A model-aircraft brand that sells from its own web shop needs a digital RC servo of the 16 g class. It moves the swashplate of 450-size helicopters and the control surfaces of small aeroplanes and gliders. Buyers fit it themselves into existing frames, with horns they already own. Today's returns are mostly stripped teeth after a rough landing and leads torn out at the case, some of them in the padded envelope. The service bench wants to replace a damaged gear without soldering.

The servo flies dry, in dust and vibration, in air from -10 to 45 °C. It should sell for about €35, so it may cost no more than €10 to make.

| Need | Target or limit |
|---|---|
| Volume | 50,000 a year |
| Supply | 4.8 to 7.4 V from the receiver; at most 2 A at stall |
| Stall torque at 7.4 V | 0.294 N m, also through a 10 mm horn |
| Lasting torque | 0.1 N m |
| Speed at 7.4 V | 60° in 0.07 s |
| Controlled travel | at least 75° each way |
| Free play at the output | at most 1.5° |
| Mass with lead and plug | at most 18 g |
| Frame cut-out | 24.2 × 11.7 mm, open for the lead at one end |
| Frame screws, 2 mm | one at each end, 29 mm apart; or two at each end, 28 mm apart and 6.2 mm across |
| Room at the mounting face | 24 mm below, 13 mm above, 37 mm end to end |
| Horn | standard 25-tooth spline, 4.9 mm, M2.5 screw |
| Plug | universal three-pole servo plug, 2.54 mm pitch |
| Pull on the lead | 20 N without damage |
| Gear replacement | no soldering |

The designer's answer:

**What the horn does to the inside**

Stall torque on a 10 mm horn is 0.294 / 0.010 = 29 N sideways on the spline. The case can be little wider than 11 mm, so the output gear has a pitch radius of about 4.5 mm, and its teeth carry 0.294 / 0.0045 = 65 N. These two forces size the bearings, the last gear pair and the pins. The speed target is a mean of 857°/s.

**Fitting a motor beside an output shaft**

The body is 23.8 × 11.3 mm, which leaves 0.4 mm in each direction of the cut-out. The motor stands upright at one end and the output shaft at the other, with the gears above the motor. A motor lying down is the alternative. At 15 mm long, beside the 7.6 mm boss of the lower bearing, it needs 22.6 mm where the case has 21.9 mm inside, and it would also need a right-angle gear.

The case has three mouldings: a top cover with the tabs, a middle case with a gear deck, and a bottom cover. Two halves split along the shaft would be fewer pieces, but the parting would run through both bearing seats and every pin socket. With seams square to the shaft, each seat is whole. An aluminium middle case would carry heat better. It is about twice as dense as glass-filled nylon and its seats have to be machined piece by piece, so the cost limit rules it out. All three are injection moulded in PA6-GF30 with 0.5° of draft on the main walls.

**A cheap motor and the ratio it needs**

A coreless motor would accelerate faster, but the €10 limit favours a brushed iron-core one: 10 × 8 × 15 mm, 3.2 Ω, 1.55 mN m/A and 44,000 rpm at 7.4 V. With 0.3 Ω in lead and bridge it would draw 7.4 / 3.5 = 2.1 A at stall, so the controller measures the current and trims the duty to hold it to 1.85 A. Less 0.07 A for idling, that gives 1.78 × 1.55 = 2.76 mN m.

The ratio is 43/10 × 44/11 × 34/10 × 30/11 = 159.5. At 92 % a mesh, the output stalls at 2.76 mN m × 159.5 × 0.72 = 0.32 N m. In air of 45 °C the winding's resistance is about 10 % higher and the magnets are about 3 % weaker. The motor can still draw 7.4 / 3.8 = 1.9 A, so the limit of 1.85 A holds and the output stalls at 0.32 × 0.97 = 0.31 N m. A 4.6 Ω winding, with a fifth more turns, would need no trim but would fall to 0.27 N m there. At the target speed the motor turns at 143 × 159.5 = 22,800 rpm, well below its unloaded speed, so some torque remains for acceleration.

**Four gear pairs on two pins**

Three equal pairs would save a level. Each would need about 5.4:1, and a 54-tooth wheel within 9.3 mm means a module near 0.17. The last pair has module 0.3, so its teeth would be little more than half as thick under the same 65 N. An extra millimetre of face does not make that up. Four pairs allow modules of 0.2, 0.2, 0.25 and 0.3, growing with the load.

The first and third gears share a 1.2 mm pin in the middle. The second turns on a 1.0 mm pin, which stands on a hood over the motor pinion because the two axes are only 0.2 mm apart. Each pair lies a level above the one before, so the gears drop in one by one.

The last teeth bear an estimated 430 MPa at their roots, far beyond nylon, so the gears are 16MnCr5 with a thin hard case. A hob cannot cut a small pinion right down to the larger wheel beneath it. The usual answer is two pieces staked together. Metal injection moulding makes wheel and pinion in one, and at 50,000 a year it spreads the tool cost. Only the bores are reamed. The motor pinion is brass, cut from pinion wire and pressed on the motor shaft.

**Keeping play out of the output**

The shaft, output gear, stop lug and spline are one steel moulding, with the journals turned and the thread cut afterwards. Titanium machined from bar would be lighter, but the cost limit excludes it.

The shaft runs in two ball bearings whose mid-planes are 10.1 mm apart. Along the 20° pressure line the tooth force is 65 / cos 20° = 69 N. When tooth and horn forces point the same way, the upper one carries 69 × 7.7/10.1 + 29 × 14.9/10.1 = 95 N, against a static rating of 120 N. When they oppose, the lower one carries about 30 N of its 74 N. Plain holes in the nylon would cost less, but their wear would go straight into the last gear pair.

The upper bearing and the top of the centre pin both sit in the top cover, so the seam does not enter their spacing. The last mesh has 0.025 mm of backlash as drawn, or 0.025 / 4.5 = 0.3° at the output. The faster meshes get more, since the ratio divides it.

**Ends of travel and position sensing**

A 220° potentiometer grips the flatted tail of the shaft. A magnet and sensor chip would not wear, but would need a circuit under the shaft. The controller travels 90° each way. At 95° a lug under the output gear meets blocks in the middle case, before the track ends. Stall puts 0.294 / 0.0038 = 77 N on 1.3 × 1.9 = 2.5 mm², or 31 MPa.

**Heat, board and lead**

Holding 0.1 N m takes at most 0.1 / 159.5 / 0.00155 = 0.40 A, which leaves 0.40² × 3.2 = 0.5 W in the winding. Heat-conducting silicone, of a soft grade that peels off, fills the gaps between motor and side walls. The controller cuts the duty after a second of blockage, or when the board's thermistor passes 80 °C.

The board lies beside the motor, on rib ends, and a foam pad in the bottom cover presses it home. Loops in the thin motor and potentiometer wires let it be soldered outside the case. The lead leaves through a rubber grommet. Its flange is larger than the opening and holds the grommet against a pull, and a fork in the bottom cover stops it from being pushed in. Only its rubber grips the wires, most tightly at the squeezed neck.

**Assembly and repair**

The lower bearing and pins go into the middle case from above, and the motor with its pinion from below. Then come the three gears, the output shaft, and the top cover with its bearing. The potentiometer is pushed onto the tail with the spline held at neutral. Board, grommet and bottom cover follow, and four 1.2 × 24 mm screws from below clamp all three mouldings.

For repair, the screws come out and the top cover lifts off over the spline. The shaft pulls out of the potentiometer by hand, and the gears lift off their pins. No wire is disturbed.

**Check against the brief**

- Volume: met in the choice of processes; moulds and dies suit 50,000 a year.
- Supply: met, 4.8 to 7.4 V and 1.85 A at stall, held by the controller; a full duty would draw 2.1 A, or about 2.4 A at -10 °C.
- Stall torque: missed once the motor is hot. The calculation gives 0.32 N m with the motor at room temperature and 0.31 N m in air of 45 °C, still to be measured because the loss in the gears is a guess. After holding 0.1 N m in that air, the winding is 45 K warmer still; the motor then draws only 7.4 / 4.4 = 1.7 A and the output stalls at about 0.27 N m, too little. A higher ratio with a lower current limit has to be worked out. At -10 °C the magnets are about 4 % stronger and the output reaches 0.33 N m; the duty trim keeps it from going higher. Through the 10 mm horn the upper bearing has only a quarter in hand at 0.294 N m, and an eighth at 0.33 N m. The centre pin bends at an estimated 820 MPa, or 920 MPa in the cold, so both need an endurance test.
- Lasting torque: to be tested. The estimated winding rise is 45 K when holding and 85 K when moving the load all the time, which is severe in air of 45 °C: the winding would reach 130 °C, and the 80 °C cut-out may act first. The can's temperature has to be worked out and the maker's limits for winding and magnets obtained; if any is passed, the motor needs a metal heat spreader.
- Speed: to be tested; the estimate is 0.054 s from rest.
- Travel: met, 90° each way.
- Free play: to be tested; about 1° is expected.
- Mass: to be tested; the pieces come to about 16 g and the wires to 1.3 g, before solder, silicone and the board's components, which have 0.7 g left and must still be added up.
- Cut-out: met, 23.8 × 11.4 mm with the label.
- Frame screws: met, 2.4 mm holes on both patterns.
- Room: met, 21.8 mm below including screw heads, 11.4 mm above and 33 mm end to end.
- Horn and plug: met, 25 teeth on 4.9 mm with an M2.5 thread, and three poles at 2.54 mm.
- Lead pull, vibration and rough landings: to be tested, the landings also for the soft silicone's hold on the motor, and the lead also in the padded envelope. The grommet's grip on the wires has to be calculated against the 20 N; if they can slip, they need a clamp ahead of the solder joints.
- Gear replacement: met for the three gears and the output shaft; missed for the motor pinion, which sits under the hood on a motor with soldered wires. The silicone lets the motor go, but before release those wires need a small locking plug at the board, so that motor and pinion are changed as one; the plug's room under the board and its price have to be worked out.
- Cost: not costed; pieces, tools and assembly have to be priced against the €10. The iron-core motor, moulded steel gears and nylon case serve it.

The model doesn't yet include the locking plug; its motor still has soldered wires.

The seams and the shaft have no seals, so fine dust can reach the grease. As the servo flies in dust, this stays open until a shaft seal and seam gaskets are drawn and tried. One trade-off remains. There is no brake, so the output is free when the supply is cut.

design.py (build123d, millimetres) builds the pieces and their assembly, and ends with product, the parts list, where each made piece names the folder of its shop programs. Its other words: bodies: what moves as one, the first standing still; joins: how the copies of a body hold; joints: a tree, each at 0 in the pose drawn; stops: copies that meet at the end of a range; couples: gears, screws, belts and cables; cables: drawn only; order: each copy with the way it comes from, and how far; show: about six seconds of the product at work; stands: false if it is held, hung or bolted down; mounted: what a wall, door or bench holds; yearly: how many are made in a year; spec: the ratings, loads, sizes and flows of such a product; drives: what moves each axis; tolerances: datums, sizes and fits that matter, by piece. Part 1 of 2:

FILE: design.py
"""Digital metal-gear micro servo, 16 g class: 4.8 to 7.4 V, 0.294 N m at stall, 60 degrees in 0.07 s.

Case coordinates: x along the case toward the lead, y across it, z up the output shaft from the bottom cover.
"""
import math
from collections import namedtuple

from build123d import *


# ---- Case
LENGTH, WIDTH, HEIGHT = 23.8, 11.3, 27.6
CORNER_R, TOP_EDGE_R, BOTTOM_EDGE_R = 0.8, 0.7, 0.5
LOWER_SEAM, UPPER_SEAM = 3.7, 20.2
DRAFT, SKIRT_DRAFT, NOTCH_DRAFT = 0.5, 4, 3
WALL = 0.9  # floor, deck and ceiling
COVER_WALL, CASE_WALL, BOTTOM_WALL = 0.82, 0.95, 1.5  # side walls of top cover, middle case and bottom cover
LIP, LIP_HEIGHT, LIP_PLAY = 0.6, 0.6, 0.04  # lips that locate the covers
RIB, ROOT_R = 0.9, 0.3
LEAD_IN, LEAD_ANGLE = 0.3, 30  # of seats, lips and shaft ends
SEAM_BEVEL, EDGE_R = 0.15, 0.2

# ---- Mounting tabs, for 2 mm screws in a 24.2 x 11.7 cut-out
TAB_SPAN, TAB_WIDTH, TAB_THICK, TAB_R, TAB_Z = 33.0, 9.7, 1.9, 2.0, 21.5
TAB_HOLE_D, MIDDLE_HOLE_SPAN, OUTER_HOLE_SPAN, OUTER_HOLE_PITCH = 2.4, 29.0, 28.0, 6.2

# ---- Outside of the top cover
OUTPUT_X = LENGTH / 2 - 5.6
BOSS_D, BOSS_TOP_D, BOSS_HEIGHT, BOSS_BEVEL, BOSS_BLEND_R = 9.2, 8.0, 1.4, 0.6, 0.4
LOBE_D, LOBE_NECK, LOBE_HEIGHT = 2.9, 2.2, 0.8
DIMPLE_X, DIMPLE_D, DIMPLE_DEPTH, PIP_D, PIP_OFFSET = -2.9, 2.5, 0.2, 1.0, 0.4

# ---- Case screws
SCREW_X, SCREW_Y = 10.45, 4.2
SCREW_D, SCREW_LENGTH, SCREW_HEAD_D, SCREW_HEAD_HEIGHT = 1.2, 24, 2.3, 1.0
SCREW_SEAT, SCREW_RECESS_R = 0.7, 1.35
CLEAR_D, CLEAR_MOUTH_D, PILOT_D, PILOT_END = 1.35, 1.5, 1.0, 25.5
COVER_POST_R, CASE_POST_R = 1.15, 1.5

# ---- Gear train: four meshes give 159.5:1, each a level above the one before, so that the gears go in one by one
# At stall the tooth roots bear 100, 240, 330 and 430 MPa, and the flanks 1650 MPa at most.
# The output has about 1 degree of backlash. It is small in the last mesh, whose axes the top cover alone sets, and ample in the fast ones.
Mesh = namedtuple("Mesh", "module pinion wheel pinion_tip wheel_tip thinning")  # the wheel's teeth are thinned
FIRST_MESH = Mesh(0.2, 10, 43, 2.56, 8.82, 0.035)
SECOND_MESH = Mesh(0.2, 11, 44, 2.76, 9.02, 0.035)
THIRD_MESH = Mesh(0.25, 10, 34, 3.2, 8.78, 0.02)
LAST_MESH = Mesh(0.3, 11, 30, 4.14, 9.3, 0.01)
PRESSURE_ANGLE, SHIFT, DEDENDUM = 20, 0.45, 1.3
CENTRE_SPARE = 0.02  # on each centre distance; with their float on the pins, all meshes then run freely from 0.045 short to 0.065 long
CENTRE_X = OUTPUT_X - LAST_MESH.module * (LAST_MESH.pinion + LAST_MESH.wheel) / 2 - CENTRE_SPARE
REAR_X = CENTRE_X - THIRD_MESH.module * (THIRD_MESH.pinion + THIRD_MESH.wheel) / 2 - CENTRE_SPARE
MOTOR_X = CENTRE_X - FIRST_MESH.module * (FIRST_MESH.pinion + FIRST_MESH.wheel) / 2 - CENTRE_SPARE
CENTRE_PIN_D, CENTRE_PIN_LENGTH, CENTRE_PIN_Z = 1.2, 10.5, 17.1  # 93 N at stall bend it with 820 MPa
REAR_PIN_D, REAR_PIN_LENGTH, REAR_PIN_Z = 1.0, 7, 19.5
PIN_PLAY, SOCKET_PLAY, PIN_GRIP = 0.01, 0.01, 0.01  # in the reamed gears, in the cover and in the deck
PIN_BOSS_D, THRUST_PAD_D = 2.8, 2.2
FIRST_Z, FIRST_FACE, FIRST_HEIGHT = 18.2, 0.6, 3.5
SECOND_Z, SECOND_FACE, SECOND_HEIGHT = 20.6, 0.8, 2.95
THIRD_Z, THIRD_FACE, THIRD_HEIGHT = FIRST_Z + FIRST_HEIGHT, 1.55, 4.25
END_PLAY, GEAR_LEAD_IN = 0.15, 0.2

# ---- Gear deck
DECK_Z = 17.0
DECK_TOP = DECK_Z + WALL
HOOD_D, HOOD_ROOM_D, HOOD_ROOF_Z = 5.7, 3.7, 19.1
WHEEL_ROOM_R, OUTPUT_ROOM_R, EASED_ARC = FIRST_MESH.wheel_tip / 2 + 0.12, LAST_MESH.wheel_tip / 2 + 0.15, 130
LIP_GAP = 2.1  # the side lips end so far beyond the gear pins, clear of the wheels

# ---- Output shaft
SHAFT_TOP, SPLINE_Z = 32.9, 29.2
SPLINE_D, SPLINE_ROOT_D, SPLINE_TEETH, TIP_D, TIP_CHAMFER = 4.9, 4.4, 25, 4.3, 30  # standard 25T horn spline
THREAD_D, THREAD_PITCH, THREAD_DEPTH, TAP_DRILL_DEPTH = 2.5, 0.45, 4.0, 5.4  # M2.5 horn screw
OUTPUT_GEAR_Z, OUTPUT_FACE, HUB_D = 23.55, 2.25, 5.6
SHANK_D, SHANK_DRAFT = 3.2, 0.3  # it passes the wheels on the centre pin
TAIL_Z, TAIL_FLAT, TAIL_FLAT_LENGTH = 13.0, 0.75, 2.5  # the flat turns the potentiometer

TRAVEL, STOP_ANGLE = 90, 95  # each way: as far as the controller goes, and to the blocks
LUG_THICK, LUG_REACH, LUG_Z = 1.4, 4.5, 21.0
BLOCK_FROM, BLOCK_TO, BLOCK_TOP = 2.5, 4.7, 22.9

# ---- Ball bearings as bore, outside, width: outer rings pressed into the mouldings, inner rings a slide fit, so that no press goes through the balls
# A stalled 10 mm horn puts 95 N on the upper one (C0 120 N) and 30 N on the lower one (C0 74 N).
UPPER_BEARING, UPPER_BEARING_Z = (5, 8, 2), 26.1
LOWER_BEARING, LOWER_BEARING_Z = (2.5, 6, 1.8), 16.1
RING, RING_RELIEF, SEAT_GRIP, JOURNAL_PLAY = 0.4, 0.15, 0.02, 0.016  # the nickel takes 0.006 of the play

# ---- Motor and potentiometer
MOTOR_D, MOTOR_FLATS, MOTOR_LENGTH, MOTOR_FACE_Z = 10, 8, 15, 16.7
MOTOR_BOSS_D, MOTOR_BOSS_HEIGHT, MOTOR_SHAFT_D, MOTOR_SHAFT_LENGTH = 4.0, 0.6, 1.0, 2.2
TAG_X, TAG_SPAN, TAG_LENGTH, TAG_THICK = 2.5, 4.6, 1.8, 0.3
PINION_Z, PINION_FACE, PINION_BORE = 17.4, 1.5, 0.98  # reamed H7, a press fit on the motor's h6 shaft
POT_Z, POT_SIZE, POT_HEIGHT, POT_CHAMFER, POT_HUB_D, POT_GRIP = 15.3, 7.5, 2.5, 1.5, 3.8, 0.01
POT_TAG_Y, POT_TAG_PITCH, POT_TAG_LENGTH = -3.2, 1.3, 1.0
BOSS_PLAY, POCKET_PLAY = 0.02, 0.1  # the boss locates the motor; adhesive fills the play at the ribs
PARTITION_Z, MOTOR_RIB_PITCH, POT_RIB_PITCH = 8.0, 4.0, 3.0

# ---- Control board, beside the motor: it seats on the ends of five ribs, a longer sixth keys it, and the pad presses it home
BOARD_Z, BOARD_THICK, BOARD_WIDTH, BOARD_FROM, BOARD_TO, BOARD_RELIEF_R = 4.9, 0.8, 9.1, 0.2, 9.9, 1.65
KEY_X, KEY_NOTCH_WIDTH, KEY_NOTCH_DEPTH = OUTPUT_X - POT_RIB_PITCH / 2, 1.1, 0.8
LEAD_PAD_X, LEAD_PAD_PITCH = 8.4, 1.25
MOTOR_PAD_X, MOTOR_PAD_SPAN = 2.35, 7.2
POT_PAD_X, POT_PAD_Y, POT_PAD_PITCH = 6.8, -3.4, 1.15
INNER_WIRE_D, INNER_WIRE_HOLE_D, LOOP_R = 0.55, 0.65, 2.0
PAD_X, PAD_LENGTH, PAD_WIDTH, PAD_THICK, PAD_R = 3.6, 4.0, 4.0, 4.0, 0.5  # squeezed by a fifth under the MOSFETs

# ---- Grommet, from the outside of the end wall, and lead
LEAD_Z, WIRE_D = 4.4, 1.0
GROMMET_NECK, NECK_SQUEEZE, WIRE_GRIP = (4.6, 2.6), 0.4, 0.1  # the case squeezes the neck on the lead
GROMMET_FLANGE, GROMMET_FLANGE_THICK, FLANGE_PLAY = (5.2, 3.6), 0.8, 0.1
FORK_GAP, FORK_THICK, FORK_TOP = 3.6, 0.8, BOARD_Z - 0.2  # a fork behind the flange keeps the grommet from being pushed in
GROMMET_SHOULDER, GROMMET_COLLAR, GROMMET_NOSE = (5.0, 2.6), (5.8, 3.6), (5.6, 2.9)  # thick enough for walls of 0.8
COLLAR_FROM, COLLAR_TO, GROMMET_END, NOSE_TAPER = 1.4, 2.8, 4.5, 7
BEAD_WIDTH, BEAD_HEIGHT = 0.4, 0.1

# ---- Universal (JR) servo plug
PLUG_LENGTH, PLUG_WIDTH, PLUG_THICK, PLUG_PITCH, PLUG_FRONT = 14, 7.9, 2.6, 2.54, 0.8
CONTACT_SIZE, CONTACT_LENGTH = 1.7, 12
CONTACT_Y = PLUG_LENGTH - PLUG_FRONT - CONTACT_LENGTH

# ---- Label
LABEL_LENGTH, LABEL_WIDTH, LABEL_THICK, LABEL_R, LABEL_X, LABEL_Z = 18.4, 9.9, 0.1, 0.2, -6.3, 10.7

ON_BASE = (Align.CENTER, Align.CENTER, Align.MIN)
UNDER = (Align.CENTER, Align.CENTER, Align.MAX)
SCREWS = [(sx * SCREW_X, sy * SCREW_Y) for sx in (1, -1) for sy in (1, -1)]
CEILING = HEIGHT - WALL
JOURNAL_D, TAIL_D = UPPER_BEARING[0] - JOURNAL_PLAY, LOWER_BEARING[0] - JOURNAL_PLAY
SHANK_Z, GEAR_TOP, HUB_TOP = LOWER_BEARING_Z + LOWER_BEARING[2], OUTPUT_GEAR_Z + OUTPUT_FACE, UPPER_BEARING_Z - END_PLAY
BOARD_TOP = BOARD_Z + BOARD_THICK
MOTOR_PADS = [(MOTOR_PAD_X, side * MOTOR_PAD_SPAN / 2) for side in (-1, 1)]
POT_PADS = [(POT_PAD_X + k * POT_PAD_PITCH, POT_PAD_Y) for k in (-1, 0, 1)]


def slope(degrees):
    return math.tan(math.radians(degrees))


def level(z):
    return Plane.XY.offset(z)


def room(start, end, wall, post_r, taper=DRAFT):
    """The inside of a case part, narrowing from height start to end: within the wall, clear of the four screw posts."""
    with BuildPart() as inside:
        with BuildSketch(level(start)) as plan:
            Rectangle(LENGTH - 2 * wall, WIDTH - 2 * wall)
            with Locations(*SCREWS):
                Circle(post_r, mode=Mode.SUBTRACT)
            fillet([v for v in plan.vertices() if abs(v.X) > LENGTH / 2 - wall - 0.01 or abs(v.Y) > WIDTH / 2 - wall - 0.01], ROOT_R)
        extrude(amount=end - start)
        draft(inside.faces().filter_by(Axis.Z, reverse=True), level(start), math.copysign(taper, end - start))
    return inside.part


def lip(seam, wall, post_r):
    """Fills the mouth of the case part above the seam, with play and a lead-in."""
    wall, post_r = wall + LIP_PLAY, post_r + LIP_PLAY
    with BuildPart() as plug:
        add(room(seam, seam + LIP_HEIGHT, wall, post_r, NOTCH_DRAFT))
        chamfer(plug.edges().group_by(Axis.Z)[-1], LEAD_IN * slope(LEAD_ANGLE))
    return plug.part


def gear_outline(module, teeth, shift, tip_d, thinning=0, z=0, gap_first=False):
    """Involute teeth with fully rounded roots at height z, with a tooth on +x, or a gap."""
    angle, step = math.radians(PRESSURE_ANGLE), 2 * math.pi / teeth
    pitch_r, tip_r = module * teeth / 2, tip_d / 2
    base_r, root_r = pitch_r * math.cos(angle), pitch_r - module * (DEDENDUM - shift)
    thick = module * (math.pi / 2 + 2 * shift * math.tan(angle)) - thinning

    def half(r):
        lean = math.acos(min(base_r / r, 1))
        return thick / (2 * pitch_r) + math.tan(angle) - angle - math.tan(lean) + lean

    def polar(r, turn):
        return r * math.cos(turn), r * math.sin(turn)

    foot_r = max(base_r, root_r + base_r * (step / 2 - half(base_r)))
    radii = [foot_r + (tip_r - foot_r) * share for share in (0, 0.1, 0.3, 0.6, 1)]
    with BuildSketch(level(z)) as outline:
        with BuildLine():
            for k in range(teeth):
                middle = (k + gap_first / 2) * step
                rise, fall = ([polar(r, middle + side * half(r)) for r in radii] for side in (-1, 1))
                Spline(*rise)
                ThreePointArc(rise[-1], polar(tip_r, middle), fall[-1])
                Spline(*fall)
                ThreePointArc(fall[0], polar(root_r, middle + step / 2), polar(foot_r, middle + step - half(foot_r)))
        make_face()
    return outline.sketch


def wheel_outline(mesh, z=0, gap_first=False):
    return gear_outline(mesh.module, mesh.wheel, -SHIFT, mesh.wheel_tip, mesh.thinning, z, gap_first)


def pinion_outline(mesh):
    return gear_outline(mesh.module, mesh.pinion, SHIFT, mesh.pinion_tip)


def pinion(mesh, height):
    """The upper ends of its teeth are chamfered, to lead in the wheel that comes down past them."""
    tip_r = mesh.pinion_tip / 2
    with BuildPart() as teeth:
        extrude(pinion_outline(mesh), amount=height)
        with BuildSketch(Plane.XZ):
            Polygon((tip_r - GEAR_LEAD_IN, height), (tip_r + GEAR_LEAD_IN, height - 2 * GEAR_LEAD_IN), (tip_r + GEAR_LEAD_IN, height), align=None)
        revolve(axis=Axis.Z, mode=Mode.SUBTRACT)
    return teeth.part


def seat(d, depth):
    """A bore along +z from its mouth at z = 0, with a lead-in."""
    with BuildPart() as bore:
        Cylinder(d / 2, depth, align=ON_BASE)
        Cone(d / 2 + LEAD_IN * slope(LEAD_ANGLE), d / 2, LEAD_IN, align=ON_BASE)
    return bore.part


def lead_notch(up):
    """The grommet's notch in the end wall, from the lower seam up (1) or down (-1)."""
    depth = (GROMMET_NECK[1] - NECK_SQUEEZE) / 2 + up * (LEAD_Z - LOWER_SEAM)
    with BuildSketch(Plane.YZ.offset(LENGTH / 2 + 0.5)) as notch:
        with Locations((0, LOWER_SEAM - up * LIP_HEIGHT * 2)):
            Trapezoid(GROMMET_NECK[0] + 0.2, depth + 2 * LIP_HEIGHT, 90 - NOTCH_DRAFT, rotation=0 if up > 0 else 180, align=(Align.CENTER, Align.MIN))
        fillet(notch.vertices().group_by(Axis.Y)[-1 if up > 0 else 0], 0.5)
    return notch.sketch


def make_top_cover():
    with BuildPart() as cover:
        # shell, widest at the parting under the tabs
        with BuildSketch(level(TAB_Z)) as plan:
            RectangleRounded(LENGTH, WIDTH, CORNER_R)
        extrude(amount=HEIGHT - TAB_Z, taper=DRAFT)
        fillet(cover.edges().group_by(Axis.Z)[-1], TOP_EDGE_R)
        extrude(plan.sketch, amount=UPPER_SEAM - TAB_Z, taper=SKIRT_DRAFT)
        chamfer(cover.edges().group_by(Axis.Z)[0], SEAM_BEVEL)
        # tabs, with rounded edges and bevelled holes
        with BuildPart() as tabs:
            with BuildSketch(level(TAB_Z)):
                RectangleRounded(TAB_SPAN, TAB_WIDTH, TAB_R)
            extrude(amount=TAB_THICK, taper=DRAFT)
            fillet(tabs.edges().group_by(Axis.Z)[-1], EDGE_R)
            with BuildSketch(level(TAB_Z)):
                with GridLocations(MIDDLE_HOLE_SPAN, 0, 2, 1):
                    Circle(TAB_HOLE_D / 2)
                with GridLocations(OUTER_HOLE_SPAN, OUTER_HOLE_PITCH, 2, 2):
                    Circle(TAB_HOLE_D / 2)
            extrude(amount=TAB_THICK, mode=Mode.SUBTRACT)
            chamfer([hole.edge() for hole in tabs.faces().sort_by(Axis.Z)[-1].inner_wires()], EDGE_R / 2)
        # lobe over the centre pin, output boss and dimple
        with BuildSketch(level(HEIGHT)) as lobe:
            with Locations((CENTRE_X, 0)):
                Circle(LOBE_D / 2)
                Rectangle(LOBE_D, LOBE_NECK, align=(Align.MIN, Align.CENTER))
            fillet([v for v in lobe.vertices() if CENTRE_X < v.X < CENTRE_X + LOBE_D / 2], 0.8)
        extrude(amount=LOBE_HEIGHT)
        fillet(cover.edges().group_by(Axis.Z)[-1], EDGE_R)
        with BuildSketch(Plane.XZ) as boss:
            with Locations((OUTPUT_X, HEIGHT)):
                Polygon((0, 0), (BOSS_D / 2, 0), (BOSS_D / 2, BOSS_HEIGHT - BOSS_BEVEL), (BOSS_TOP_D / 2, BOSS_HEIGHT), (0, BOSS_HEIGHT), align=None)
            fillet([v for v in boss.vertices() if v.X > OUTPUT_X + 1 and v.Y > HEIGHT + 0.1], BOSS_BLEND_R)
        revolve(axis=Axis((OUTPUT_X, 0, 0), (0, 0, 1)))
        with Locations((DIMPLE_X, 0, HEIGHT)):
            Cone(DIMPLE_D / 2 - 0.1, DIMPLE_D / 2, DIMPLE_DEPTH, align=UNDER, mode=Mode.SUBTRACT)
        with Locations((DIMPLE_X + PIP_OFFSET, 0, HEIGHT - DIMPLE_DEPTH)):
            Cone(PIP_D / 2, PIP_D / 2 - 0.1, DIMPLE_DEPTH * 0.75, align=ON_BASE)
        # gear room
        add(room(UPPER_SEAM, CEILING, COVER_WALL, COVER_POST_R), mode=Mode.SUBTRACT)
        # end wall and screw posts are eased round the output gear
        with Locations(Pos(OUTPUT_X, 0, UPPER_SEAM) * Rot(0, 0, -EASED_ARC / 2)):
            height = UPPER_BEARING_Z - UPPER_SEAM
            Cone(OUTPUT_ROOM_R + height * slope(DRAFT), OUTPUT_ROOM_R, height, arc_size=EASED_ARC, align=None, mode=Mode.SUBTRACT)
        # bearing seat, whose shoulder touches the outer ring only, open to the shaft
        bore, outside, width = UPPER_BEARING
        seat_r = WIDTH / 2 - COVER_WALL / 2
        with BuildSketch(level(CEILING)):
            with Locations((OUTPUT_X, 0)):
                Circle(seat_r)
                Rectangle(seat_r - 0.1, 2 * seat_r, align=(Align.MIN, Align.CENTER))
        extrude(amount=UPPER_BEARING_Z - CEILING)
        with Locations((OUTPUT_X, 0, UPPER_BEARING_Z)):
            add(seat(outside - SEAT_GRIP, width), mode=Mode.SUBTRACT)
            Cylinder(outside / 2 - RING, width + RING_RELIEF, align=ON_BASE, mode=Mode.SUBTRACT)
            Cylinder(bore / 2 + 0.15, width + BOSS_HEIGHT, align=ON_BASE, mode=Mode.SUBTRACT)
        # bosses and sockets of the gear pins, joined by a rib that backs the dimple
        with BuildSketch(level(CEILING)):
            with Locations(((CENTRE_X + REAR_X) / 2, 0)):
                Rectangle(CENTRE_X - REAR_X, RIB)
        extrude(amount=UPPER_BEARING_Z - CEILING)
        for x, pin_d, pin_top, gear_top in ((CENTRE_X, CENTRE_PIN_D, CENTRE_PIN_Z + CENTRE_PIN_LENGTH, THIRD_Z + THIRD_HEIGHT),
                                            (REAR_X, REAR_PIN_D, REAR_PIN_Z + REAR_PIN_LENGTH, SECOND_Z + SECOND_HEIGHT)):
            mouth = gear_top + END_PLAY
            with Locations((x, 0, mouth)):
                Cone(PIN_BOSS_D / 2, PIN_BOSS_D / 2 + (CEILING - mouth) * slope(2 * DRAFT), CEILING - mouth, align=ON_BASE)
                add(seat(pin_d + SOCKET_PLAY, pin_top + END_PLAY - mouth), mode=Mode.SUBTRACT)
        # pilot holes of the case screws
        with Locations(*((x, y, UPPER_SEAM) for x, y in SCREWS)):
            Cylinder(PILOT_D / 2, PILOT_END - UPPER_SEAM, align=ON_BASE, mode=Mode.SUBTRACT)
            Cone(CLEAR_D / 2, PILOT_D / 2, 0.3, align=ON_BASE, mode=Mode.SUBTRACT)
    return cover.part


def motor_bore():
    """Seat for the motor's boss, and above it the room for the pinion, up to the roof of the hood."""
    seat_d, depth = MOTOR_BOSS_D + BOSS_PLAY, MOTOR_BOSS_HEIGHT + 0.1
    with BuildPart() as bore:
        with Locations((MOTOR_X, 0, MOTOR_FACE_Z)):
            add(seat(seat_d, depth))
        with Locations((MOTOR_X, 0, MOTOR_FACE_Z + depth)):
            Cone(seat_d / 2, HOOD_ROOM_D / 2, HOOD_ROOF_Z - MOTOR_FACE_Z - depth, align=ON_BASE)
    return bore.part


def stop_blocks():
    """Their plan at the underside of the lug: each ends at the lug's face when that stands at STOP_ANGLE, and the lower bearing passes between them."""
    with BuildSketch(level(LUG_Z)) as blocks:
        with Locations((CENTRE_X + LIP_GAP, BLOCK_FROM)):
            Rectangle(OUTPUT_X - CENTRE_X - LIP_GAP, BLOCK_TO - BLOCK_FROM, align=(Align.MIN, Align.MIN))
        with Locations(Pos(OUTPUT_X, 0) * Rot(0, 0, STOP_ANGLE)):
            Rectangle(WIDTH, LUG_THICK, align=(Align.MIN, Align.CENTER), mode=Mode.SUBTRACT)
            Circle(LOWER_BEARING[1] / 2 + LEAD_IN * 0.75, mode=Mode.SUBTRACT)
        mirror(about=Plane.XZ)
    return blocks.sketch


def make_middle_case():
    with BuildPart() as case:
        # shell, widest at the lower seam
        with BuildSketch(level(LOWER_SEAM)):
            RectangleRounded(LENGTH, WIDTH, CORNER_R)
        extrude(amount=UPPER_SEAM - LOWER_SEAM, taper=DRAFT)
        chamfer(case.edges().group_by(Axis.Z)[-1], 0.1)
        # lips for the top cover, gear tray above the deck and motor room below it
        add(lip(UPPER_SEAM, COVER_WALL, COVER_POST_R))
        add(room(UPPER_SEAM + LIP_HEIGHT, DECK_TOP, COVER_WALL + LIP, COVER_POST_R + LIP), mode=Mode.SUBTRACT)
        with Locations(((CENTRE_X + REAR_X) / 2, 0, UPPER_SEAM)):
            Box(CENTRE_X - REAR_X + 2 * LIP_GAP, WIDTH, LIP_HEIGHT, align=ON_BASE, mode=Mode.SUBTRACT)
        add(room(LOWER_SEAM, DECK_Z, CASE_WALL, CASE_POST_R), mode=Mode.SUBTRACT)
        # hood over the motor pinion, tied to the end wall, with the pad under the second gear
        in_wall = WIDTH / 2 - CASE_WALL / 2 - 0.1
        end_wall = LENGTH / 2 - CASE_WALL / 2 - 0.1
        with BuildSketch(level(DECK_TOP)):
            with Locations((MOTOR_X, 0)):
                Circle(HOOD_D / 2)
                Rectangle(end_wall + MOTOR_X, RIB, align=(Align.MAX, Align.CENTER))
        extrude(amount=UPPER_SEAM - DECK_TOP)
        with Locations((REAR_X, 0, UPPER_SEAM)):
            Cylinder(PIN_BOSS_D / 2, SECOND_Z - UPPER_SEAM, align=ON_BASE)
        # stop blocks, the room for the wheels on the centre pin, and the pad under the first gear
        extrude(stop_blocks(), amount=BLOCK_TOP - LUG_Z, dir=(0, 0, 1), taper=DRAFT)
        extrude(stop_blocks(), amount=LUG_Z - DECK_TOP, dir=(0, 0, -1), taper=-DRAFT)
        with Locations((CENTRE_X, 0, DECK_TOP)):
            Cone(WHEEL_ROOM_R, WHEEL_ROOM_R + (BLOCK_TOP - DECK_TOP) * slope(DRAFT), BLOCK_TOP - DECK_TOP, align=ON_BASE, mode=Mode.SUBTRACT)
            Cylinder(THRUST_PAD_D / 2, FIRST_Z - DECK_TOP, align=ON_BASE)
        # under the deck: motor seat, boss of the centre pin, and boss of the lower bearing, on which the potentiometer seats
        with BuildSketch(level(DECK_Z)):
            with Locations((MOTOR_X, 0)):
                Circle(MOTOR_BOSS_D / 2 + WALL)
            SlotCenterPoint(((MOTOR_X + CENTRE_X) / 2, 0), (CENTRE_X, 0), PIN_BOSS_D)
        extrude(amount=MOTOR_FACE_Z - DECK_Z)
        flat, side, partition_x = MOTOR_FLATS / 2 + POCKET_PLAY, POT_SIZE / 2 + POCKET_PLAY, MOTOR_X + MOTOR_D / 2 + POCKET_PLAY + WALL / 2
        with BuildSketch(level(DECK_Z)):
            with Locations((OUTPUT_X, 0)):
                Circle(LOWER_BEARING[1] / 2 + RIB - 0.1)
                Rectangle(2 * (end_wall - OUTPUT_X), RIB)
                with GridLocations(POT_RIB_PITCH, 0, 2, 1):
                    Rectangle(RIB, 2 * in_wall)
        extrude(amount=POT_Z - DECK_Z)
        # partition, and ribs that key motor and potentiometer; those in the side walls end as the board's seat
        with BuildSketch(level(DECK_Z)):
            with Locations((partition_x, 0)):
                Rectangle(WALL, 2 * in_wall)
        extrude(amount=PARTITION_Z - DECK_Z, taper=DRAFT)
        with BuildSketch(level(DECK_Z)):
            with Locations((MOTOR_X, 0)):
                with GridLocations(MOTOR_RIB_PITCH, in_wall + flat, 2, 2):
                    Rectangle(RIB, in_wall - flat)
            with Locations((-end_wall, 0)):
                Rectangle(end_wall + MOTOR_X - MOTOR_D / 2 - POCKET_PLAY, RIB, align=(Align.MIN, Align.CENTER))
            with Locations((partition_x, 0), (OUTPUT_X - POT_RIB_PITCH / 2, 0), (OUTPUT_X + POT_RIB_PITCH / 2, 0)):
                with GridLocations(0, in_wall + side, 1, 2):
                    Rectangle(RIB, in_wall - side)
        extrude(amount=BOARD_TOP - DECK_Z, taper=DRAFT)
        with BuildSketch(level(DECK_Z)):
            with Locations((KEY_X, side)):
                Rectangle(RIB, in_wall - side, align=(Align.CENTER, Align.MIN))
        extrude(amount=BOARD_Z - LEAD_IN - DECK_Z, taper=DRAFT)
        with BuildSketch(level(DECK_Z)):
            with Locations((partition_x, 0)):
                Rectangle(end_wall - partition_x, RIB, align=(Align.MIN, Align.CENTER))
            with Locations((OUTPUT_X, 0)):
                Rectangle(2 * side, 2 * side, mode=Mode.SUBTRACT)
        extrude(amount=POT_Z - POT_HEIGHT / 2 - DECK_Z)
        # bores for the motor's boss and pinion, the lower bearing and the gear pins
        add(motor_bore(), mode=Mode.SUBTRACT)
        with Locations(Pos(OUTPUT_X, 0, DECK_TOP) * Rot(180, 0, 0)):
            add(seat(LOWER_BEARING[1] - SEAT_GRIP, DECK_TOP - LOWER_BEARING_Z), mode=Mode.SUBTRACT)
            Cylinder(LOWER_BEARING[1] / 2 - RING, DECK_TOP - POT_Z, align=ON_BASE, mode=Mode.SUBTRACT)
        for x, pin_d, floor, mouth in ((CENTRE_X, CENTRE_PIN_D, CENTRE_PIN_Z, FIRST_Z), (REAR_X, REAR_PIN_D, REAR_PIN_Z, SECOND_Z)):
            socket_r = (pin_d - PIN_GRIP) / 2
            with Locations((x, 0, mouth)):
                Cylinder(socket_r, mouth - floor, align=UNDER, mode=Mode.SUBTRACT)
                Cone(socket_r, socket_r + 0.1, 0.1, align=UNDER, mode=Mode.SUBTRACT)
        # screw holes, cored from both ends
        half = (UPPER_SEAM - LOWER_SEAM) / 2
        with Locations(*((x, y, LOWER_SEAM + half) for x, y in SCREWS)):
            Cone(CLEAR_D / 2, CLEAR_MOUTH_D / 2, half, align=ON_BASE, mode=Mode.SUBTRACT)
            Cone(CLEAR_MOUTH_D / 2, CLEAR_D / 2, half, align=UNDER, mode=Mode.SUBTRACT)
        extrude(lead_notch(1), amount=-2, mode=Mode.SUBTRACT)
    return case.part


def make_bottom_cover():
    with BuildPart() as cover:
        with BuildSketch(level(LOWER_SEAM)):
            RectangleRounded(LENGTH, WIDTH, CORNER_R)
        extrude(amount=-LOWER_SEAM, taper=DRAFT)
        fillet(cover.edges().group_by(Axis.Z)[0], BOTTOM_EDGE_R)
        chamfer(cover.edges().group_by(Axis.Z)[-1], 0.05)
        # open corners for the screw heads
        with BuildSketch():
            with GridLocations(2 * SCREW_X + 2, 2 * SCREW_Y + 2, 2, 2):
                RectangleRounded(2 * SCREW_RECESS_R + 2, 2 * SCREW_RECESS_R + 2, SCREW_RECESS_R)
        extrude(amount=SCREW_SEAT, mode=Mode.SUBTRACT)
        # lip, and room for the motor's end and the wires
        add(lip(LOWER_SEAM, CASE_WALL, CASE_POST_R))
        with Locations((0, 0, LOWER_SEAM)):
            Box(LENGTH - 2 * BOTTOM_WALL, WIDTH - 2 * BOTTOM_WALL, LIP_HEIGHT, align=ON_BASE, mode=Mode.SUBTRACT)
        add(room(LOWER_SEAM, WALL, BOTTOM_WALL, CASE_POST_R), mode=Mode.SUBTRACT)
        # notch for the grommet's neck, pocket for its flange, and behind it a wall whose fork straddles the wires
        extrude(lead_notch(-1), amount=-2, mode=Mode.SUBTRACT)
        fork_x, behind = LENGTH / 2 - CASE_WALL - GROMMET_FLANGE_THICK - FLANGE_PLAY, (Align.MAX, Align.CENTER, Align.MIN)
        with Locations((LENGTH / 2 - CASE_WALL, 0, WALL)):
            Box(LENGTH / 2 - CASE_WALL - fork_x + FORK_THICK, 2 * SCREW_Y, LOWER_SEAM - WALL, align=behind)
            Box(LENGTH / 2 - CASE_WALL - fork_x, GROMMET_FLANGE[0] + 2 * FLANGE_PLAY, FORK_TOP, align=behind, mode=Mode.SUBTRACT)
        with BuildPart() as fork:
            with Locations((fork_x, 0, LOWER_SEAM)):
                Box(FORK_THICK, GROMMET_FLANGE[0], FORK_TOP - LOWER_SEAM, align=behind)
                Box(FORK_THICK, FORK_GAP, FORK_TOP, align=behind, mode=Mode.SUBTRACT)
            chamfer(fork.edges().group_by(Axis.Z)[-1].group_by(Axis.X)[-1], LEAD_IN)
        with Locations(*((x, y, 0) for x, y in SCREWS)):
            Cylinder(CLEAR_MOUTH_D / 2, LOWER_SEAM, align=ON_BASE, mode=Mode.SUBTRACT)
    return cover.part


def spline_outline(z):
    """Straight serration: narrow lands at tip and root, flanks at about 37 degrees to the radius."""
    step = 360 / SPLINE_TEETH
    corners = [(SPLINE_ROOT_D, -0.42), (SPLINE_D, -0.1), (SPLINE_D, 0.1), (SPLINE_ROOT_D, 0.42)]
    with BuildSketch(level(z)) as outline:
        Polygon(*(Vector(d / 2, 0).rotate(Axis.Z, (k + part) * step) for k in range(SPLINE_TEETH) for d, part in corners), align=None)
    return outline.sketch


def shaft_body(stock=0):
    """Tail with its flat, shank, stop lug, gear, hub and journal, at the heights that they have in the case; stock stays on the turned faces."""
    shank_r, tail_r, journal_r = SHANK_D / 2, TAIL_D / 2 + stock, JOURNAL_D / 2 + stock
    taper = slope(SHANK_DRAFT) if stock else 0
    with BuildPart() as body:
        with BuildSketch(Plane.XZ):
            Polygon((0, TAIL_Z), (tail_r - (SHANK_Z - TAIL_Z) * taper, TAIL_Z), (tail_r, SHANK_Z - stock),
                    (shank_r - (OUTPUT_GEAR_Z - SHANK_Z) * slope(SHANK_DRAFT), SHANK_Z - stock), (shank_r, OUTPUT_GEAR_Z),
                    (HUB_D / 2, OUTPUT_GEAR_Z), (HUB_D / 2, HUB_TOP + stock), (journal_r, HUB_TOP + stock),
                    (journal_r - (SPLINE_Z - HUB_TOP) * taper, SPLINE_Z), (0, SPLINE_Z), align=None)
        revolve(axis=Axis.Z)
        with Locations((TAIL_FLAT, 0, TAIL_Z)):
            Box(SHANK_D, SHANK_D, TAIL_FLAT_LENGTH, align=(Align.MIN, Align.CENTER, Align.MIN), mode=Mode.SUBTRACT)
        with BuildSketch(level(LUG_Z)):
            Rectangle(LUG_REACH + 1, LUG_THICK, align=(Align.MIN, Align.CENTER))
            Circle(LUG_REACH, mode=Mode.INTERSECT)
        extrude(amount=OUTPUT_GEAR_Z - LUG_Z)
        extrude(wheel_outline(LAST_MESH, OUTPUT_GEAR_Z, gap_first=True), amount=OUTPUT_FACE)
    return body.part


def make_output_shaft():
    """Shaft, gear, stop lug and spline in one."""
    journal_r, tail_r = JOURNAL_D / 2, TAIL_D / 2
    with BuildPart() as shaft:
        add(shaft_body())
        extrude(spline_outline(SPLINE_Z), amount=SHAFT_TOP - SPLINE_Z)
        # chamfers of tip, journal and tail
        with BuildSketch(Plane.XZ):
            Polygon((TIP_D / 2, SHAFT_TOP), (TIP_D / 2 + slope(TIP_CHAMFER), SHAFT_TOP - 1), (SPLINE_D, SHAFT_TOP), align=None)
            Polygon((journal_r - 0.03, SPLINE_Z), (journal_r + 0.03, SPLINE_Z - 2 * LEAD_IN), (journal_r + 0.03, SPLINE_Z), align=None)
            Polygon((tail_r - LEAD_IN, TAIL_Z), (tail_r + LEAD_IN, TAIL_Z), (tail_r + LEAD_IN, TAIL_Z + 2 * LEAD_IN), align=None)
        revolve(axis=Axis.Z, mode=Mode.SUBTRACT)
        # thread for the horn screw
        drill_r = (THREAD_D - THREAD_PITCH) / 2
        with Locations((0, 0, SHAFT_TOP)):
            Cylinder(THREAD_D / 2, THREAD_DEPTH, align=UNDER, mode=Mode.SUBTRACT)
            Cylinder(drill_r, TAP_DRILL_DEPTH, align=UNDER, mode=Mode.SUBTRACT)
            Cone(THREAD_D / 2, THREAD_D / 2 + 0.1, 0.1, align=UNDER, mode=Mode.SUBTRACT)
        with Locations((0, 0, SHAFT_TOP - TAP_DRILL_DEPTH)):
            Cone(0, drill_r, drill_r * slope(20), align=UNDER, mode=Mode.SUBTRACT)
    return shaft.part


# Such compound gears are often hobbed wheels staked on their pinions, with bores lapped last; here they are moulded in one piece
# and reamed before their thin case
def compound_gear(wheel, face, mesh, height, pin_d, cored):
    """A wheel with the pinion of the next mesh on top; cored gives the blank, with a plain hole of that size."""
    bore_r = (pin_d + PIN_PLAY) / 2
    with BuildPart() as gear:
        extrude(wheel, amount=face)
        add(pinion(mesh, height))
        Cylinder(cored / 2 if cored else bore_r, height, align=ON_BASE, mode=Mode.SUBTRACT)
        if not cored:
            Cone(bore_r + GEAR_LEAD_IN, bore_r, GEAR_LEAD_IN, align=ON_BASE, mode=Mode.SUBTRACT)
    return gear.part


def make_first_gear(cored=None):
    return compound_gear(wheel_outline(FIRST_MESH), FIRST_FACE, SECOND_MESH, FIRST_HEIGHT, CENTRE_PIN_D, cored)


def make_second_gear(cored=None):
    return compound_gear(wheel_outline(SECOND_MESH), SECOND_FACE, THIRD_MESH, SECOND_HEIGHT, REAR_PIN_D, cored)


def make_third_gear(cored=None):
    return compound_gear(wheel_outline(THIRD_MESH, gap_first=True), THIRD_FACE, LAST_MESH, THIRD_HEIGHT, CENTRE_PIN_D, cored)


def make_motor_pinion():
    """Stress-relieved at 260 C; the press then stretches its ductile rim by 2 % at most."""
    with BuildPart() as gear:
        add(pinion(FIRST_MESH, PINION_FACE))
        Cylinder(PINION_BORE / 2, PINION_FACE, align=ON_BASE, mode=Mode.SUBTRACT)
        Cone(PINION_BORE / 2 + GEAR_LEAD_IN / 2, PINION_BORE / 2, GEAR_LEAD_IN / 2, align=ON_BASE, mode=Mode.SUBTRACT)
    return gear.part


def board_outline():
    """As it lies in the case."""
    with BuildSketch() as outline:
        with Locations((BOARD_FROM, 0)):
            Rectangle(BOARD_TO - BOARD_FROM, BOARD_WIDTH, align=(Align.MIN, Align.CENTER))
        with Locations(*SCREWS):
            Circle(BOARD_RELIEF_R, mode=Mode.SUBTRACT)
        with Locations((KEY_X, BOARD_WIDTH / 2)):
            SlotOverall(2 * KEY_NOTCH_DEPTH, KEY_NOTCH_WIDTH, rotation=90, mode=Mode.SUBTRACT)
    return outline.sketch


def make_control_board():
    """Bridge side up; in the case it lies turned over about x."""
    with BuildPart() as board:
        with BuildSketch():
            add(board_outline().mirror(Plane.XZ))
            with Locations(*((x, -y) for x, y in POT_PADS)):
                Circle(INNER_WIRE_HOLE_D / 2, mode=Mode.SUBTRACT)
        extrude(amount=BOARD_THICK)
    return board.part


def make_insulating_pad():
    with BuildPart() as pad:
        with BuildSketch():
            RectangleRounded(PAD_LENGTH, PAD_WIDTH, PAD_R)
        extrude(amount=PAD_THICK)
    return pad.part


def make_grommet():
    """Along z from the outside of the end wall."""
    with BuildPart() as grommet:
        for size, start, end, taper in ((GROMMET_FLANGE, -CASE_WALL - GROMMET_FLANGE_THICK, -CASE_WALL, 0), (GROMMET_NECK, -CASE_WALL, 0, 0),
                                        (GROMMET_SHOULDER, 0, COLLAR_FROM, 0), (GROMMET_NOSE, COLLAR_TO, GROMMET_END, NOSE_TAPER)):
            with BuildSketch(level(start)):
                RectangleRounded(*size, 0.6)
            extrude(amount=end - start, taper=taper)
        fillet(grommet.edges().group_by(Axis.Z)[-1], 0.25)
        with BuildPart():
            with BuildSketch(level(COLLAR_FROM)):
                RectangleRounded(*GROMMET_COLLAR, 0.6)
            collar = extrude(amount=COLLAR_TO - COLLAR_FROM)
            fillet(collar.edges().group_by(Axis.Z)[0] + collar.edges().group_by(Axis.Z)[-1], 0.25)
        # the mould's seam stands as a fine bead down both narrow sides
        with BuildSketch(Plane.XZ):
            root, tip = GROMMET_COLLAR[0] / 2 + BEAD_HEIGHT, GROMMET_NOSE[0] / 2 + BEAD_HEIGHT - (GROMMET_END - COLLAR_TO) * slope(NOSE_TAPER)
            Polygon((0, COLLAR_FROM + 0.3), (root, COLLAR_FROM + 0.3), (root, COLLAR_TO - 0.3), (tip, GROMMET_END - 0.3), (0, GROMMET_END - 0.3), align=None)
            mirror(about=Plane.YZ)
        extrude(amount=BEAD_WIDTH / 2, both=True)
        with BuildSketch():
            SlotOverall(3 * WIRE_D, WIRE_D - WIRE_GRIP)
        extrude(amount=GROMMET_END, both=True, mode=Mode.SUBTRACT)
    return grommet.part


def make_label():
    with BuildPart() as label:
        with BuildSketch():
            RectangleRounded(LABEL_WIDTH, LABEL_LENGTH, LABEL_R)
        extrude(amount=LABEL_THICK)
    return label.part


# ---- Bought parts
def make_motor_can():
    """Front face at z = 0: can with its magnets, bearing boss, brush cap and two solder tags, which lie flat on the cap."""
    with BuildPart() as can:
        with BuildSketch():
            Circle(MOTOR_D / 2)
            Rectangle(MOTOR_D, MOTOR_FLATS, mode=Mode.INTERSECT)
        extrude(amount=-MOTOR_LENGTH)
        chamfer(can.edges().group_by(Axis.Z)[-1] + can.edges().group_by(Axis.Z)[0], 0.3)
        Cylinder(MOTOR_BOSS_D / 2, MOTOR_BOSS_HEIGHT, align=ON_BASE)
        with Locations((TAG_X, 0, -MOTOR_LENGTH)):
            with GridLocations(0, TAG_SPAN, 1, 2):
                Box(TAG_LENGTH, 1.0, TAG_THICK, align=UNDER)
        with Locations((0, 0, -0.6)):
            Cylinder(3.2, MOTOR_LENGTH - 2, align=UNDER, mode=Mode.SUBTRACT)
        with Locations((0, 0, MOTOR_BOSS_HEIGHT)):
            Cylinder(MOTOR_SHAFT_D / 2 + 0.02, MOTOR_LENGTH + MOTOR_BOSS_HEIGHT - 0.3, align=UNDER, mode=Mode.SUBTRACT)
    return can.part


def make_motor_rotor():
    """Shaft, three-pole armature and commutator."""
    with BuildPart() as rotor:
        with BuildSketch(level(-1.4)):
            Circle(3.05)
            with PolarLocations(3, 3):
                Rectangle(2, 0.7, mode=Mode.SUBTRACT)
        extrude(amount=-10)
        with Locations((0, 0, -0.7)):
            Cylinder(1.0, MOTOR_LENGTH - 2.2, align=UNDER)
        with Locations((0, 0, MOTOR_SHAFT_LENGTH)):
            Cylinder(MOTOR_SHAFT_D / 2, MOTOR_SHAFT_LENGTH + MOTOR_LENGTH - 0.4, align=UNDER)
        chamfer(rotor.edges().group_by(Axis.Z)[-1], 0.1)
    return rotor.part


def make_potentiometer():
    """Top face at z = 0, three solder tags below."""
    with BuildPart() as pot:
        Box(POT_SIZE, POT_SIZE, POT_HEIGHT, align=UNDER)
        chamfer(pot.edges().filter_by(Axis.Z), POT_CHAMFER)
        chamfer(pot.edges().group_by(Axis.Z)[-1], LEAD_IN)
        with Locations((0, POT_TAG_Y, -POT_HEIGHT)):
            with GridLocations(POT_TAG_PITCH, 0, 3, 1):
                Box(0.7, 0.3, POT_TAG_LENGTH, align=UNDER)
        with Locations((0, 0, -POT_HEIGHT / 2)):
            Cylinder(3.1, 1.2, mode=Mode.SUBTRACT)
        Cylinder(POT_HUB_D / 2 + 0.02, POT_HEIGHT, align=UNDER, mode=Mode.SUBTRACT)
    return pot.part


def make_potentiometer_shaft():
    """Wiper disc on a hollow plastic shaft, which grips the output's tail and its flat without play."""
    with BuildPart() as shaft:
        Cylinder(POT_HUB_D / 2, POT_HEIGHT, align=UNDER)
        with Locations((0, 0, -POT_HEIGHT / 2)):
            Cylinder(2.9, 1.1)
        with BuildSketch():
            Circle((TAIL_D - POT_GRIP) / 2)
            with Locations((TAIL_FLAT - POT_GRIP / 2, 0)):
                Rectangle(POT_HUB_D, POT_HUB_D, align=(Align.MIN, Align.CENTER), mode=Mode.SUBTRACT)
        extrude(amount=-POT_HEIGHT, mode=Mode.SUBTRACT)
        chamfer(shaft.faces().sort_by(Axis.Z)[-1].inner_wires()[0].edges(), LEAD_IN)
    return shaft.part


def make_inner_ring(bore, outside, width):
    with BuildPart() as ring:
        Cylinder(bore / 2 + RING, width, align=ON_BASE)
        Cylinder(bore / 2, width, align=ON_BASE, mode=Mode.SUBTRACT)
        chamfer(ring.edges().filter_by(GeomType.CIRCLE).sort_by(SortBy.RADIUS)[:2], 0.1)
    return ring.part


def make_outer_ring(bore, outside, width):
    with BuildPart() as ring:
        Cylinder(outside / 2, width, align=ON_BASE)
        chamfer(ring.edges().filter_by(GeomType.CIRCLE), 0.1)
        with Locations((0, 0, 0), (0, 0, width)):
            Cylinder(outside / 2 - RING, 0.3, mode=Mode.SUBTRACT)
        Cylinder(bore / 2 + RING + 0.02, width, align=ON_BASE, mode=Mode.SUBTRACT)
    return ring.part


def make_dowel(d, length):
    with BuildPart() as pin:
        Cylinder(d / 2, length, align=ON_BASE)
        chamfer(pin.edges().filter_by(GeomType.CIRCLE), d / 8)
    return pin.part


def make_case_screw():
    with BuildPart() as screw:
        Cylinder(SCREW_HEAD_D / 2, SCREW_HEAD_HEIGHT, align=ON_BASE)
        fillet(screw.edges().group_by(Axis.Z)[-1], 0.42)
        Cylinder(SCREW_D / 2, SCREW_LENGTH - 0.96, align=UNDER)
        with Locations((0, 0, -SCREW_LENGTH)):
            Cone(0.1, SCREW_D / 2, 0.96, align=ON_BASE)
        with Locations((0, 0, SCREW_HEAD_HEIGHT)):
            for turn in (0, 90):
                Box(1.3, 0.3, 0.55, rotation=(0, 0, turn), align=UNDER, mode=Mode.SUBTRACT)
    return screw.part


def make_plug_housing():
    """The wires enter at y = 0; two bevelled edges key it."""
    from_rear = (Align.CENTER, Align.MIN, Align.CENTER)
    with BuildPart() as plug:
        Box(PLUG_WIDTH, PLUG_LENGTH, PLUG_THICK, align=from_rear)
        chamfer(plug.edges().filter_by(Axis.Y).group_by(Axis.Z)[0], 0.5)
        with GridLocations(PLUG_PITCH, 0, 3, 1):
            Box(CONTACT_SIZE, PLUG_LENGTH - PLUG_FRONT, CONTACT_SIZE, align=from_rear, mode=Mode.SUBTRACT)
            Box(1.0, PLUG_LENGTH, 1.0, align=from_rear, mode=Mode.SUBTRACT)
            with Locations((0, 0.65 * PLUG_LENGTH, 0)):
                Box(1.4, 2.5, PLUG_THICK, align=ON_BASE, mode=Mode.SUBTRACT)
    return plug.part


def make_plug_contact():
    """Crimp barrel at y = 0, socket for a 0.64 square pin at the far end."""
    with BuildPart() as contact:
        Box(CONTACT_SIZE, CONTACT_LENGTH, CONTACT_SIZE, align=(Align.CENTER, Align.MIN, Align.CENTER))
        with BuildSketch(Plane.XZ):
            Circle(WIRE_D / 2)
        extrude(amount=-CONTACT_LENGTH / 3, mode=Mode.SUBTRACT)
        with Locations((0, CONTACT_LENGTH, 0)):
            Box(0.64, CONTACT_LENGTH / 2, 0.64, align=(Align.CENTER, Align.MAX, Align.CENTER), mode=Mode.SUBTRACT)
    return contact.part


POSE = Location(Plane((0, 0, TAB_SPAN / 2), x_dir=(0, 0, 1), z_dir=(0, -1, 0)))
ALONG_SHAFT, AGAINST_SHAFT, TOWARD_LEAD = [0, -1, 0], [0, 1, 0], [0, 0, 1]


def place(x, y, z):
    return POSE * Pos(x, y, z)


def spot(x, y, z):
    return [round(v, 3) for v in place(x, y, z).position]


LEAD_HEADING, TURN_R, TURN_PITCH, TURN_AWAY, TURN_Z, PLUG_AWAY = 45, 8.8, 6.2, 23, 22.5, 17
LEAD_FRAME = Pos(0, -LEAD_Z, 0) * Rot(0, 0, LEAD_HEADING)
LEAD_ARCH = [(0.4, 0.7, 35.5), (1.7, 3.2, 38.3), (3.3, 8, 40.4), (3.9, 13.5, 41.3), (3.4, 19.5, 40.4), (2.2, 25, 37.2), (1.2, 29.5, 31)]
LEAD_TURNS = [(-TURN_PITCH * k / 8, TURN_AWAY + TURN_R * math.cos(k * math.pi / 4), TURN_Z - TURN_R * math.sin(k * math.pi / 4)) for k in range(17)]
LEAD_FALL = [(-2 * TURN_PITCH, away, z) for away, z in ((31.5, 13), (29.5, 5.5), (23, 1.6))]
PLUG_PLACE = LEAD_FRAME * Pos(-2 * TURN_PITCH, PLUG_AWAY, PLUG_THICK / 2) * Rot(0, 0, 180)


def lead_wire(side, colour):
    """One wire of the flat lead, from its pad through the grommet to its contact in the plug; side is -1, 0 or 1."""
    inside = [spot(LEAD_PAD_X, -side * LEAD_PAD_PITCH, BOARD_Z - WIRE_D / 2), spot(LENGTH / 2 - CASE_WALL - GROMMET_FLANGE_THICK, -side * WIRE_D, LEAD_Z),
              spot(LENGTH / 2 + GROMMET_END, -side * WIRE_D, LEAD_Z)]
    through = [["case", point, TOWARD_LEAD] for point in inside]
    middle = [place(LENGTH / 2 + GROMMET_END, 0, LEAD_Z).position, *((LEAD_FRAME * Pos(point)).position for point in LEAD_ARCH + LEAD_TURNS + LEAD_FALL), PLUG_PLACE.position]
    for k in range(1, len(middle) - 1):
        ahead = ((middle[k + 1] - middle[k]).normalized() + (middle[k] - middle[k - 1]).normalized()).normalized()
        across = Vector(1, 0, 0).rotate(Axis.Z, LEAD_HEADING * min(k / len(LEAD_ARCH), 1))
        across = (across - ahead * across.dot(ahead)).normalized()
        through.append(["case", [round(v, 2) for v in middle[k] + across * side * WIRE_D], [round(v, 3) for v in ahead]])
    for depth in (0, CONTACT_Y + CONTACT_LENGTH / 3):
        through.append(["case", [round(v, 2) for v in (PLUG_PLACE * Pos(-side * PLUG_PITCH, depth, 0)).position], [round(v, 3) for v in Plane(PLUG_PLACE).y_dir]])
    return {"d": WIRE_D, "finish": f"{colour} plastic", "through": through}


def inner_wire(colour, way):
    """way: points in the case, each with the direction there."""
    return {"d": INNER_WIRE_D, "finish": f"{colour} plastic",
            "through": [["case", spot(*point), [round(v, 3) for v in place(*ahead).position - POSE.position]] for point, ahead in way]}


def pot_wire(k, colour):
    """From a tag of the potentiometer to its hole in the board, in a service loop that lets the board come 10 mm off its seat, well out of the case."""
    (x, y), top, far = POT_PADS[k], POT_Z - POT_HEIGHT - POT_TAG_LENGTH / 2, POT_SIZE / 2 - INNER_WIRE_D / 2
    low, tag_x = BOARD_TOP + LOOP_R, OUTPUT_X + (k - 1) * POT_TAG_PITCH
    middle, turn = (top + low) / 2, far - (top - low) / 2
    return inner_wire(colour, [((tag_x, POT_TAG_Y, top), (0, 1, 0)), ((x, turn, top), (0, 1, 0)), ((x, far, middle), (0, 0, -1)), ((x, turn, low), (0, -1, 0)),
                               ((x, y + LOOP_R, low), (0, -1, 0)), ((x, y, BOARD_TOP), (0, 0, -1)), ((x, y, BOARD_Z), (0, 0, -1))])

def motor_wire(k, colour):
    """From a tag of the motor along the floor, and back in a loop to its pad on the board."""
    (x, y), tag_z = MOTOR_PADS[k], MOTOR_FACE_Z - MOTOR_LENGTH - TAG_THICK
    low, high = WALL + INNER_WIRE_D / 2, BOARD_Z - INNER_WIRE_D / 2
    tag_y, turn = math.copysign(TAG_SPAN / 2, y), x + LOOP_R
    floor_y = (tag_y + y) / 2
    return inner_wire(colour, [((MOTOR_X + TAG_X, tag_y, tag_z), (1, 0, 0)), ((turn, floor_y, low), (1, 0, 0)),
                               ((turn + (high - low) / 2, (floor_y + y) / 2, (low + high) / 2), (0, 0, 1)), ((turn, y, high), (-1, 0, 0)), ((x, y, high), (-1, 0, 0))])


if __name__ == "__main__":
    screw, contact = make_case_screw(), make_plug_contact()
    label_y = -WIDTH / 2 + (LABEL_Z - LOWER_SEAM) * slope(DRAFT)
    assembly = Compound(children=[
        POSE * make_middle_case(),  # Middle case-1
        POSE * make_top_cover(),  # Top cover-1
        POSE * make_bottom_cover(),  # Bottom cover-1
        *[place(x, y, SCREW_SEAT) * Rot(180, 0, 0) * screw for x, y in SCREWS],  # Case screw
        place(OUTPUT_X, 0, 0) * make_output_shaft(),  # Output shaft-1
        place(OUTPUT_X, 0, UPPER_BEARING_Z) * make_inner_ring(*UPPER_BEARING),  # Upper bearing inner ring-1
        place(OUTPUT_X, 0, UPPER_BEARING_Z) * make_outer_ring(*UPPER_BEARING),  # Upper bearing outer ring-1
        place(OUTPUT_X, 0, LOWER_BEARING_Z) * make_inner_ring(*LOWER_BEARING),  # Lower bearing inner ring-1
        place(OUTPUT_X, 0, LOWER_BEARING_Z) * make_outer_ring(*LOWER_BEARING),  # Lower bearing outer ring-1
        place(CENTRE_X, 0, FIRST_Z) * make_first_gear(),  # First gear-1
        place(REAR_X, 0, SECOND_Z) * make_second_gear(),  # Second gear-1
        place(CENTRE_X, 0, THIRD_Z) * make_third_gear(),  # Third gear-1
        place(CENTRE_X, 0, CENTRE_PIN_Z) * make_dowel(CENTRE_PIN_D, CENTRE_PIN_LENGTH),  # Centre pin-1
        place(REAR_X, 0, REAR_PIN_Z) * make_dowel(REAR_PIN_D, REAR_PIN_LENGTH),  # Rear pin-1
        place(MOTOR_X, 0, MOTOR_FACE_Z) * make_motor_can(),  # Motor can-1
        place(MOTOR_X, 0, MOTOR_FACE_Z) * make_motor_rotor(),  # Motor rotor-1
        place(MOTOR_X, 0, PINION_Z) * make_motor_pinion(),  # Motor pinion-1
        place(OUTPUT_X, 0, POT_Z) * make_potentiometer(),  # Potentiometer-1
        place(OUTPUT_X, 0, POT_Z) * make_potentiometer_shaft(),  # Potentiometer shaft-1
        place(0, 0, BOARD_TOP) * Rot(180, 0, 0) * make_control_board(),  # Control board-1
        place(PAD_X, 0, WALL) * make_insulating_pad(),  # Insulating pad-1
        POSE * Location(Plane.YZ.offset(LENGTH / 2)) * Pos(0, LEAD_Z) * make_grommet(),  # Grommet-1
        place(LABEL_X, label_y, LABEL_Z) * Rot(90 - DRAFT, 0, 0) * make_label(),  # Label-1
        PLUG_PLACE * make_plug_housing(),  # Plug housing-1
        *[PLUG_PLACE * Pos(k * PLUG_PITCH, CONTACT_Y, 0) * contact for k in (-1, 0, 1)],  # Plug contact
    ])

MOTOR = "brushed DC motor M20, 10 x 8 x 15, neodymium magnets, varistor across the commutator, 7.4 V, 3.2 Ohm, 1.55 mNm/A, 44000 rpm, stall 3.5 mNm at 2.3 A"
POT = "hollow-shaft potentiometer 5 kOhm, 220 degrees, 7.5 mm, for a 2.5 mm shaft with a flat"
PLUG = "JR servo plug with crimp contacts, 3-pole, 2.54 mm, 3 A"
UPPER, LOWER = "ball bearing MR85 5x8x2", "ball bearing 682X 2.5x6x1.8"

product = {
    "name": "Digital metal-gear micro servo",
    "yearly": 50000,
    "pieces": {
        "Middle case": {"folder": "middle_case", "material": "PA6-GF30", "finish": "#1c212b plastic"},
        "Top cover": {"folder": "top_cover", "material": "PA6-GF30", "finish": "#1e2024 plastic"},
        "Bottom cover": {"folder": "bottom_cover", "material": "PA6-GF30", "finish": "#1c212b plastic"},
        "Output shaft": {"folder": "output_shaft", "material": "case-hardening steel 16MnCr5", "finish": "nickel"},
        "First gear": {"folder": "first_gear", "material": "case-hardening steel 16MnCr5", "finish": "steel"},
        "Second gear": {"folder": "second_gear", "material": "case-hardening steel 16MnCr5", "finish": "steel"},
        "Third gear": {"folder": "third_gear", "material": "case-hardening steel 16MnCr5", "finish": "steel"},
        "Motor pinion": {"folder": "motor_pinion", "material": "brass C360", "finish": "brass"},
        "Control board": {"folder": "control_board", "material": "FR4", "finish": "green plastic"},
        "Insulating pad": {"folder": "insulating_pad", "material": "foam", "finish": "dark grey foam"},
        "Grommet": {"folder": "grommet", "material": "rubber NBR", "finish": "black rubber"},
        "Label": {"folder": "label", "material": "PET", "finish": "#2a2c30 plastic"},
        "Case screw": {"bought": f"TAPPING {SCREW_D}x{SCREW_LENGTH}", "finish": "nickel"},
        "Centre pin": {"bought": f"hardened ground pin {CENTRE_PIN_D:g} h4 x {CENTRE_PIN_LENGTH}, 60 HRC", "material": "bearing steel 100Cr6", "finish": "steel", "grams": 0.1},
        "Rear pin": {"bought": f"hardened ground pin {REAR_PIN_D:g} h4 x {REAR_PIN_LENGTH}, 60 HRC", "material": "bearing steel 100Cr6", "finish": "steel", "grams": 0.05},
        "Upper bearing inner ring": {"bought": UPPER, "material": "bearing steel 100Cr6", "finish": "steel", "grams": 0.09},
        "Upper bearing outer ring": {"bought": UPPER, "material": "bearing steel 100Cr6", "finish": "steel", "grams": 0.19},
        "Lower bearing inner ring": {"bought": LOWER, "material": "bearing steel 100Cr6", "finish": "steel", "grams": 0.05},
        "Lower bearing outer ring": {"bought": LOWER, "material": "bearing steel 100Cr6", "finish": "steel", "grams": 0.15},
        "Motor can": {"bought": MOTOR, "material": "steel", "finish": "zinc steel", "grams": 3.7},
        "Motor rotor": {"bought": MOTOR, "material": "steel", "finish": "copper", "grams": 1.7},
        "Potentiometer": {"bought": POT, "material": "PBT-GF30", "finish": "dark green plastic", "grams": 0.25},
        "Potentiometer shaft": {"bought": POT, "material": "acetal (POM)", "finish": "white plastic", "grams": 0.05},
        "Plug housing": {"bought": PLUG, "material": "PA6", "finish": "black plastic", "grams": 0.2},
        "Plug contact": {"bought": PLUG, "material": "phosphor bronze", "finish": "gold", "grams": 0.06},
    },
    "bodies": {
        "case": ["Middle case-1"],
        "output": ["Output shaft-1", "Upper bearing inner ring-1", "Lower bearing inner ring-1", "Potentiometer shaft-1"],
        "third gear": ["Third gear-1"],
        "second gear": ["Second gear-1"],
        "first gear": ["First gear-1"],
        "rotor": ["Motor rotor-1", "Motor pinion-1"],
    },
    "joins": [
        ["Motor can-1", "Middle case-1", "glue"],  # soft heat-conducting silicone, which peels off, fills the channels between the ribs, and takes the motor's heat to both side walls
        ["Potentiometer-1", "Middle case-1", "glue"],
        ["Motor pinion-1", "Motor rotor-1", "press"],
        # a light push that holds the pins upright for assembly; in use they are shut in between two blind sockets
        ["Centre pin-1", "Middle case-1", "press"],
        ["Rear pin-1", "Middle case-1", "press"],
        ["Potentiometer shaft-1", "Output shaft-1", "press"],  # a finger's push, about 20 N, so that the tail pulls out for service
        ["Upper bearing outer ring-1", "Top cover-1", "press"],
        ["Lower bearing outer ring-1", "Middle case-1", "press"],
        ["Insulating pad-1", "Bottom cover-1", "glue"],
        ["Label-1", "Middle case-1", "glue"],
        ["Label-1", "Bottom cover-1", "glue"],
    ],
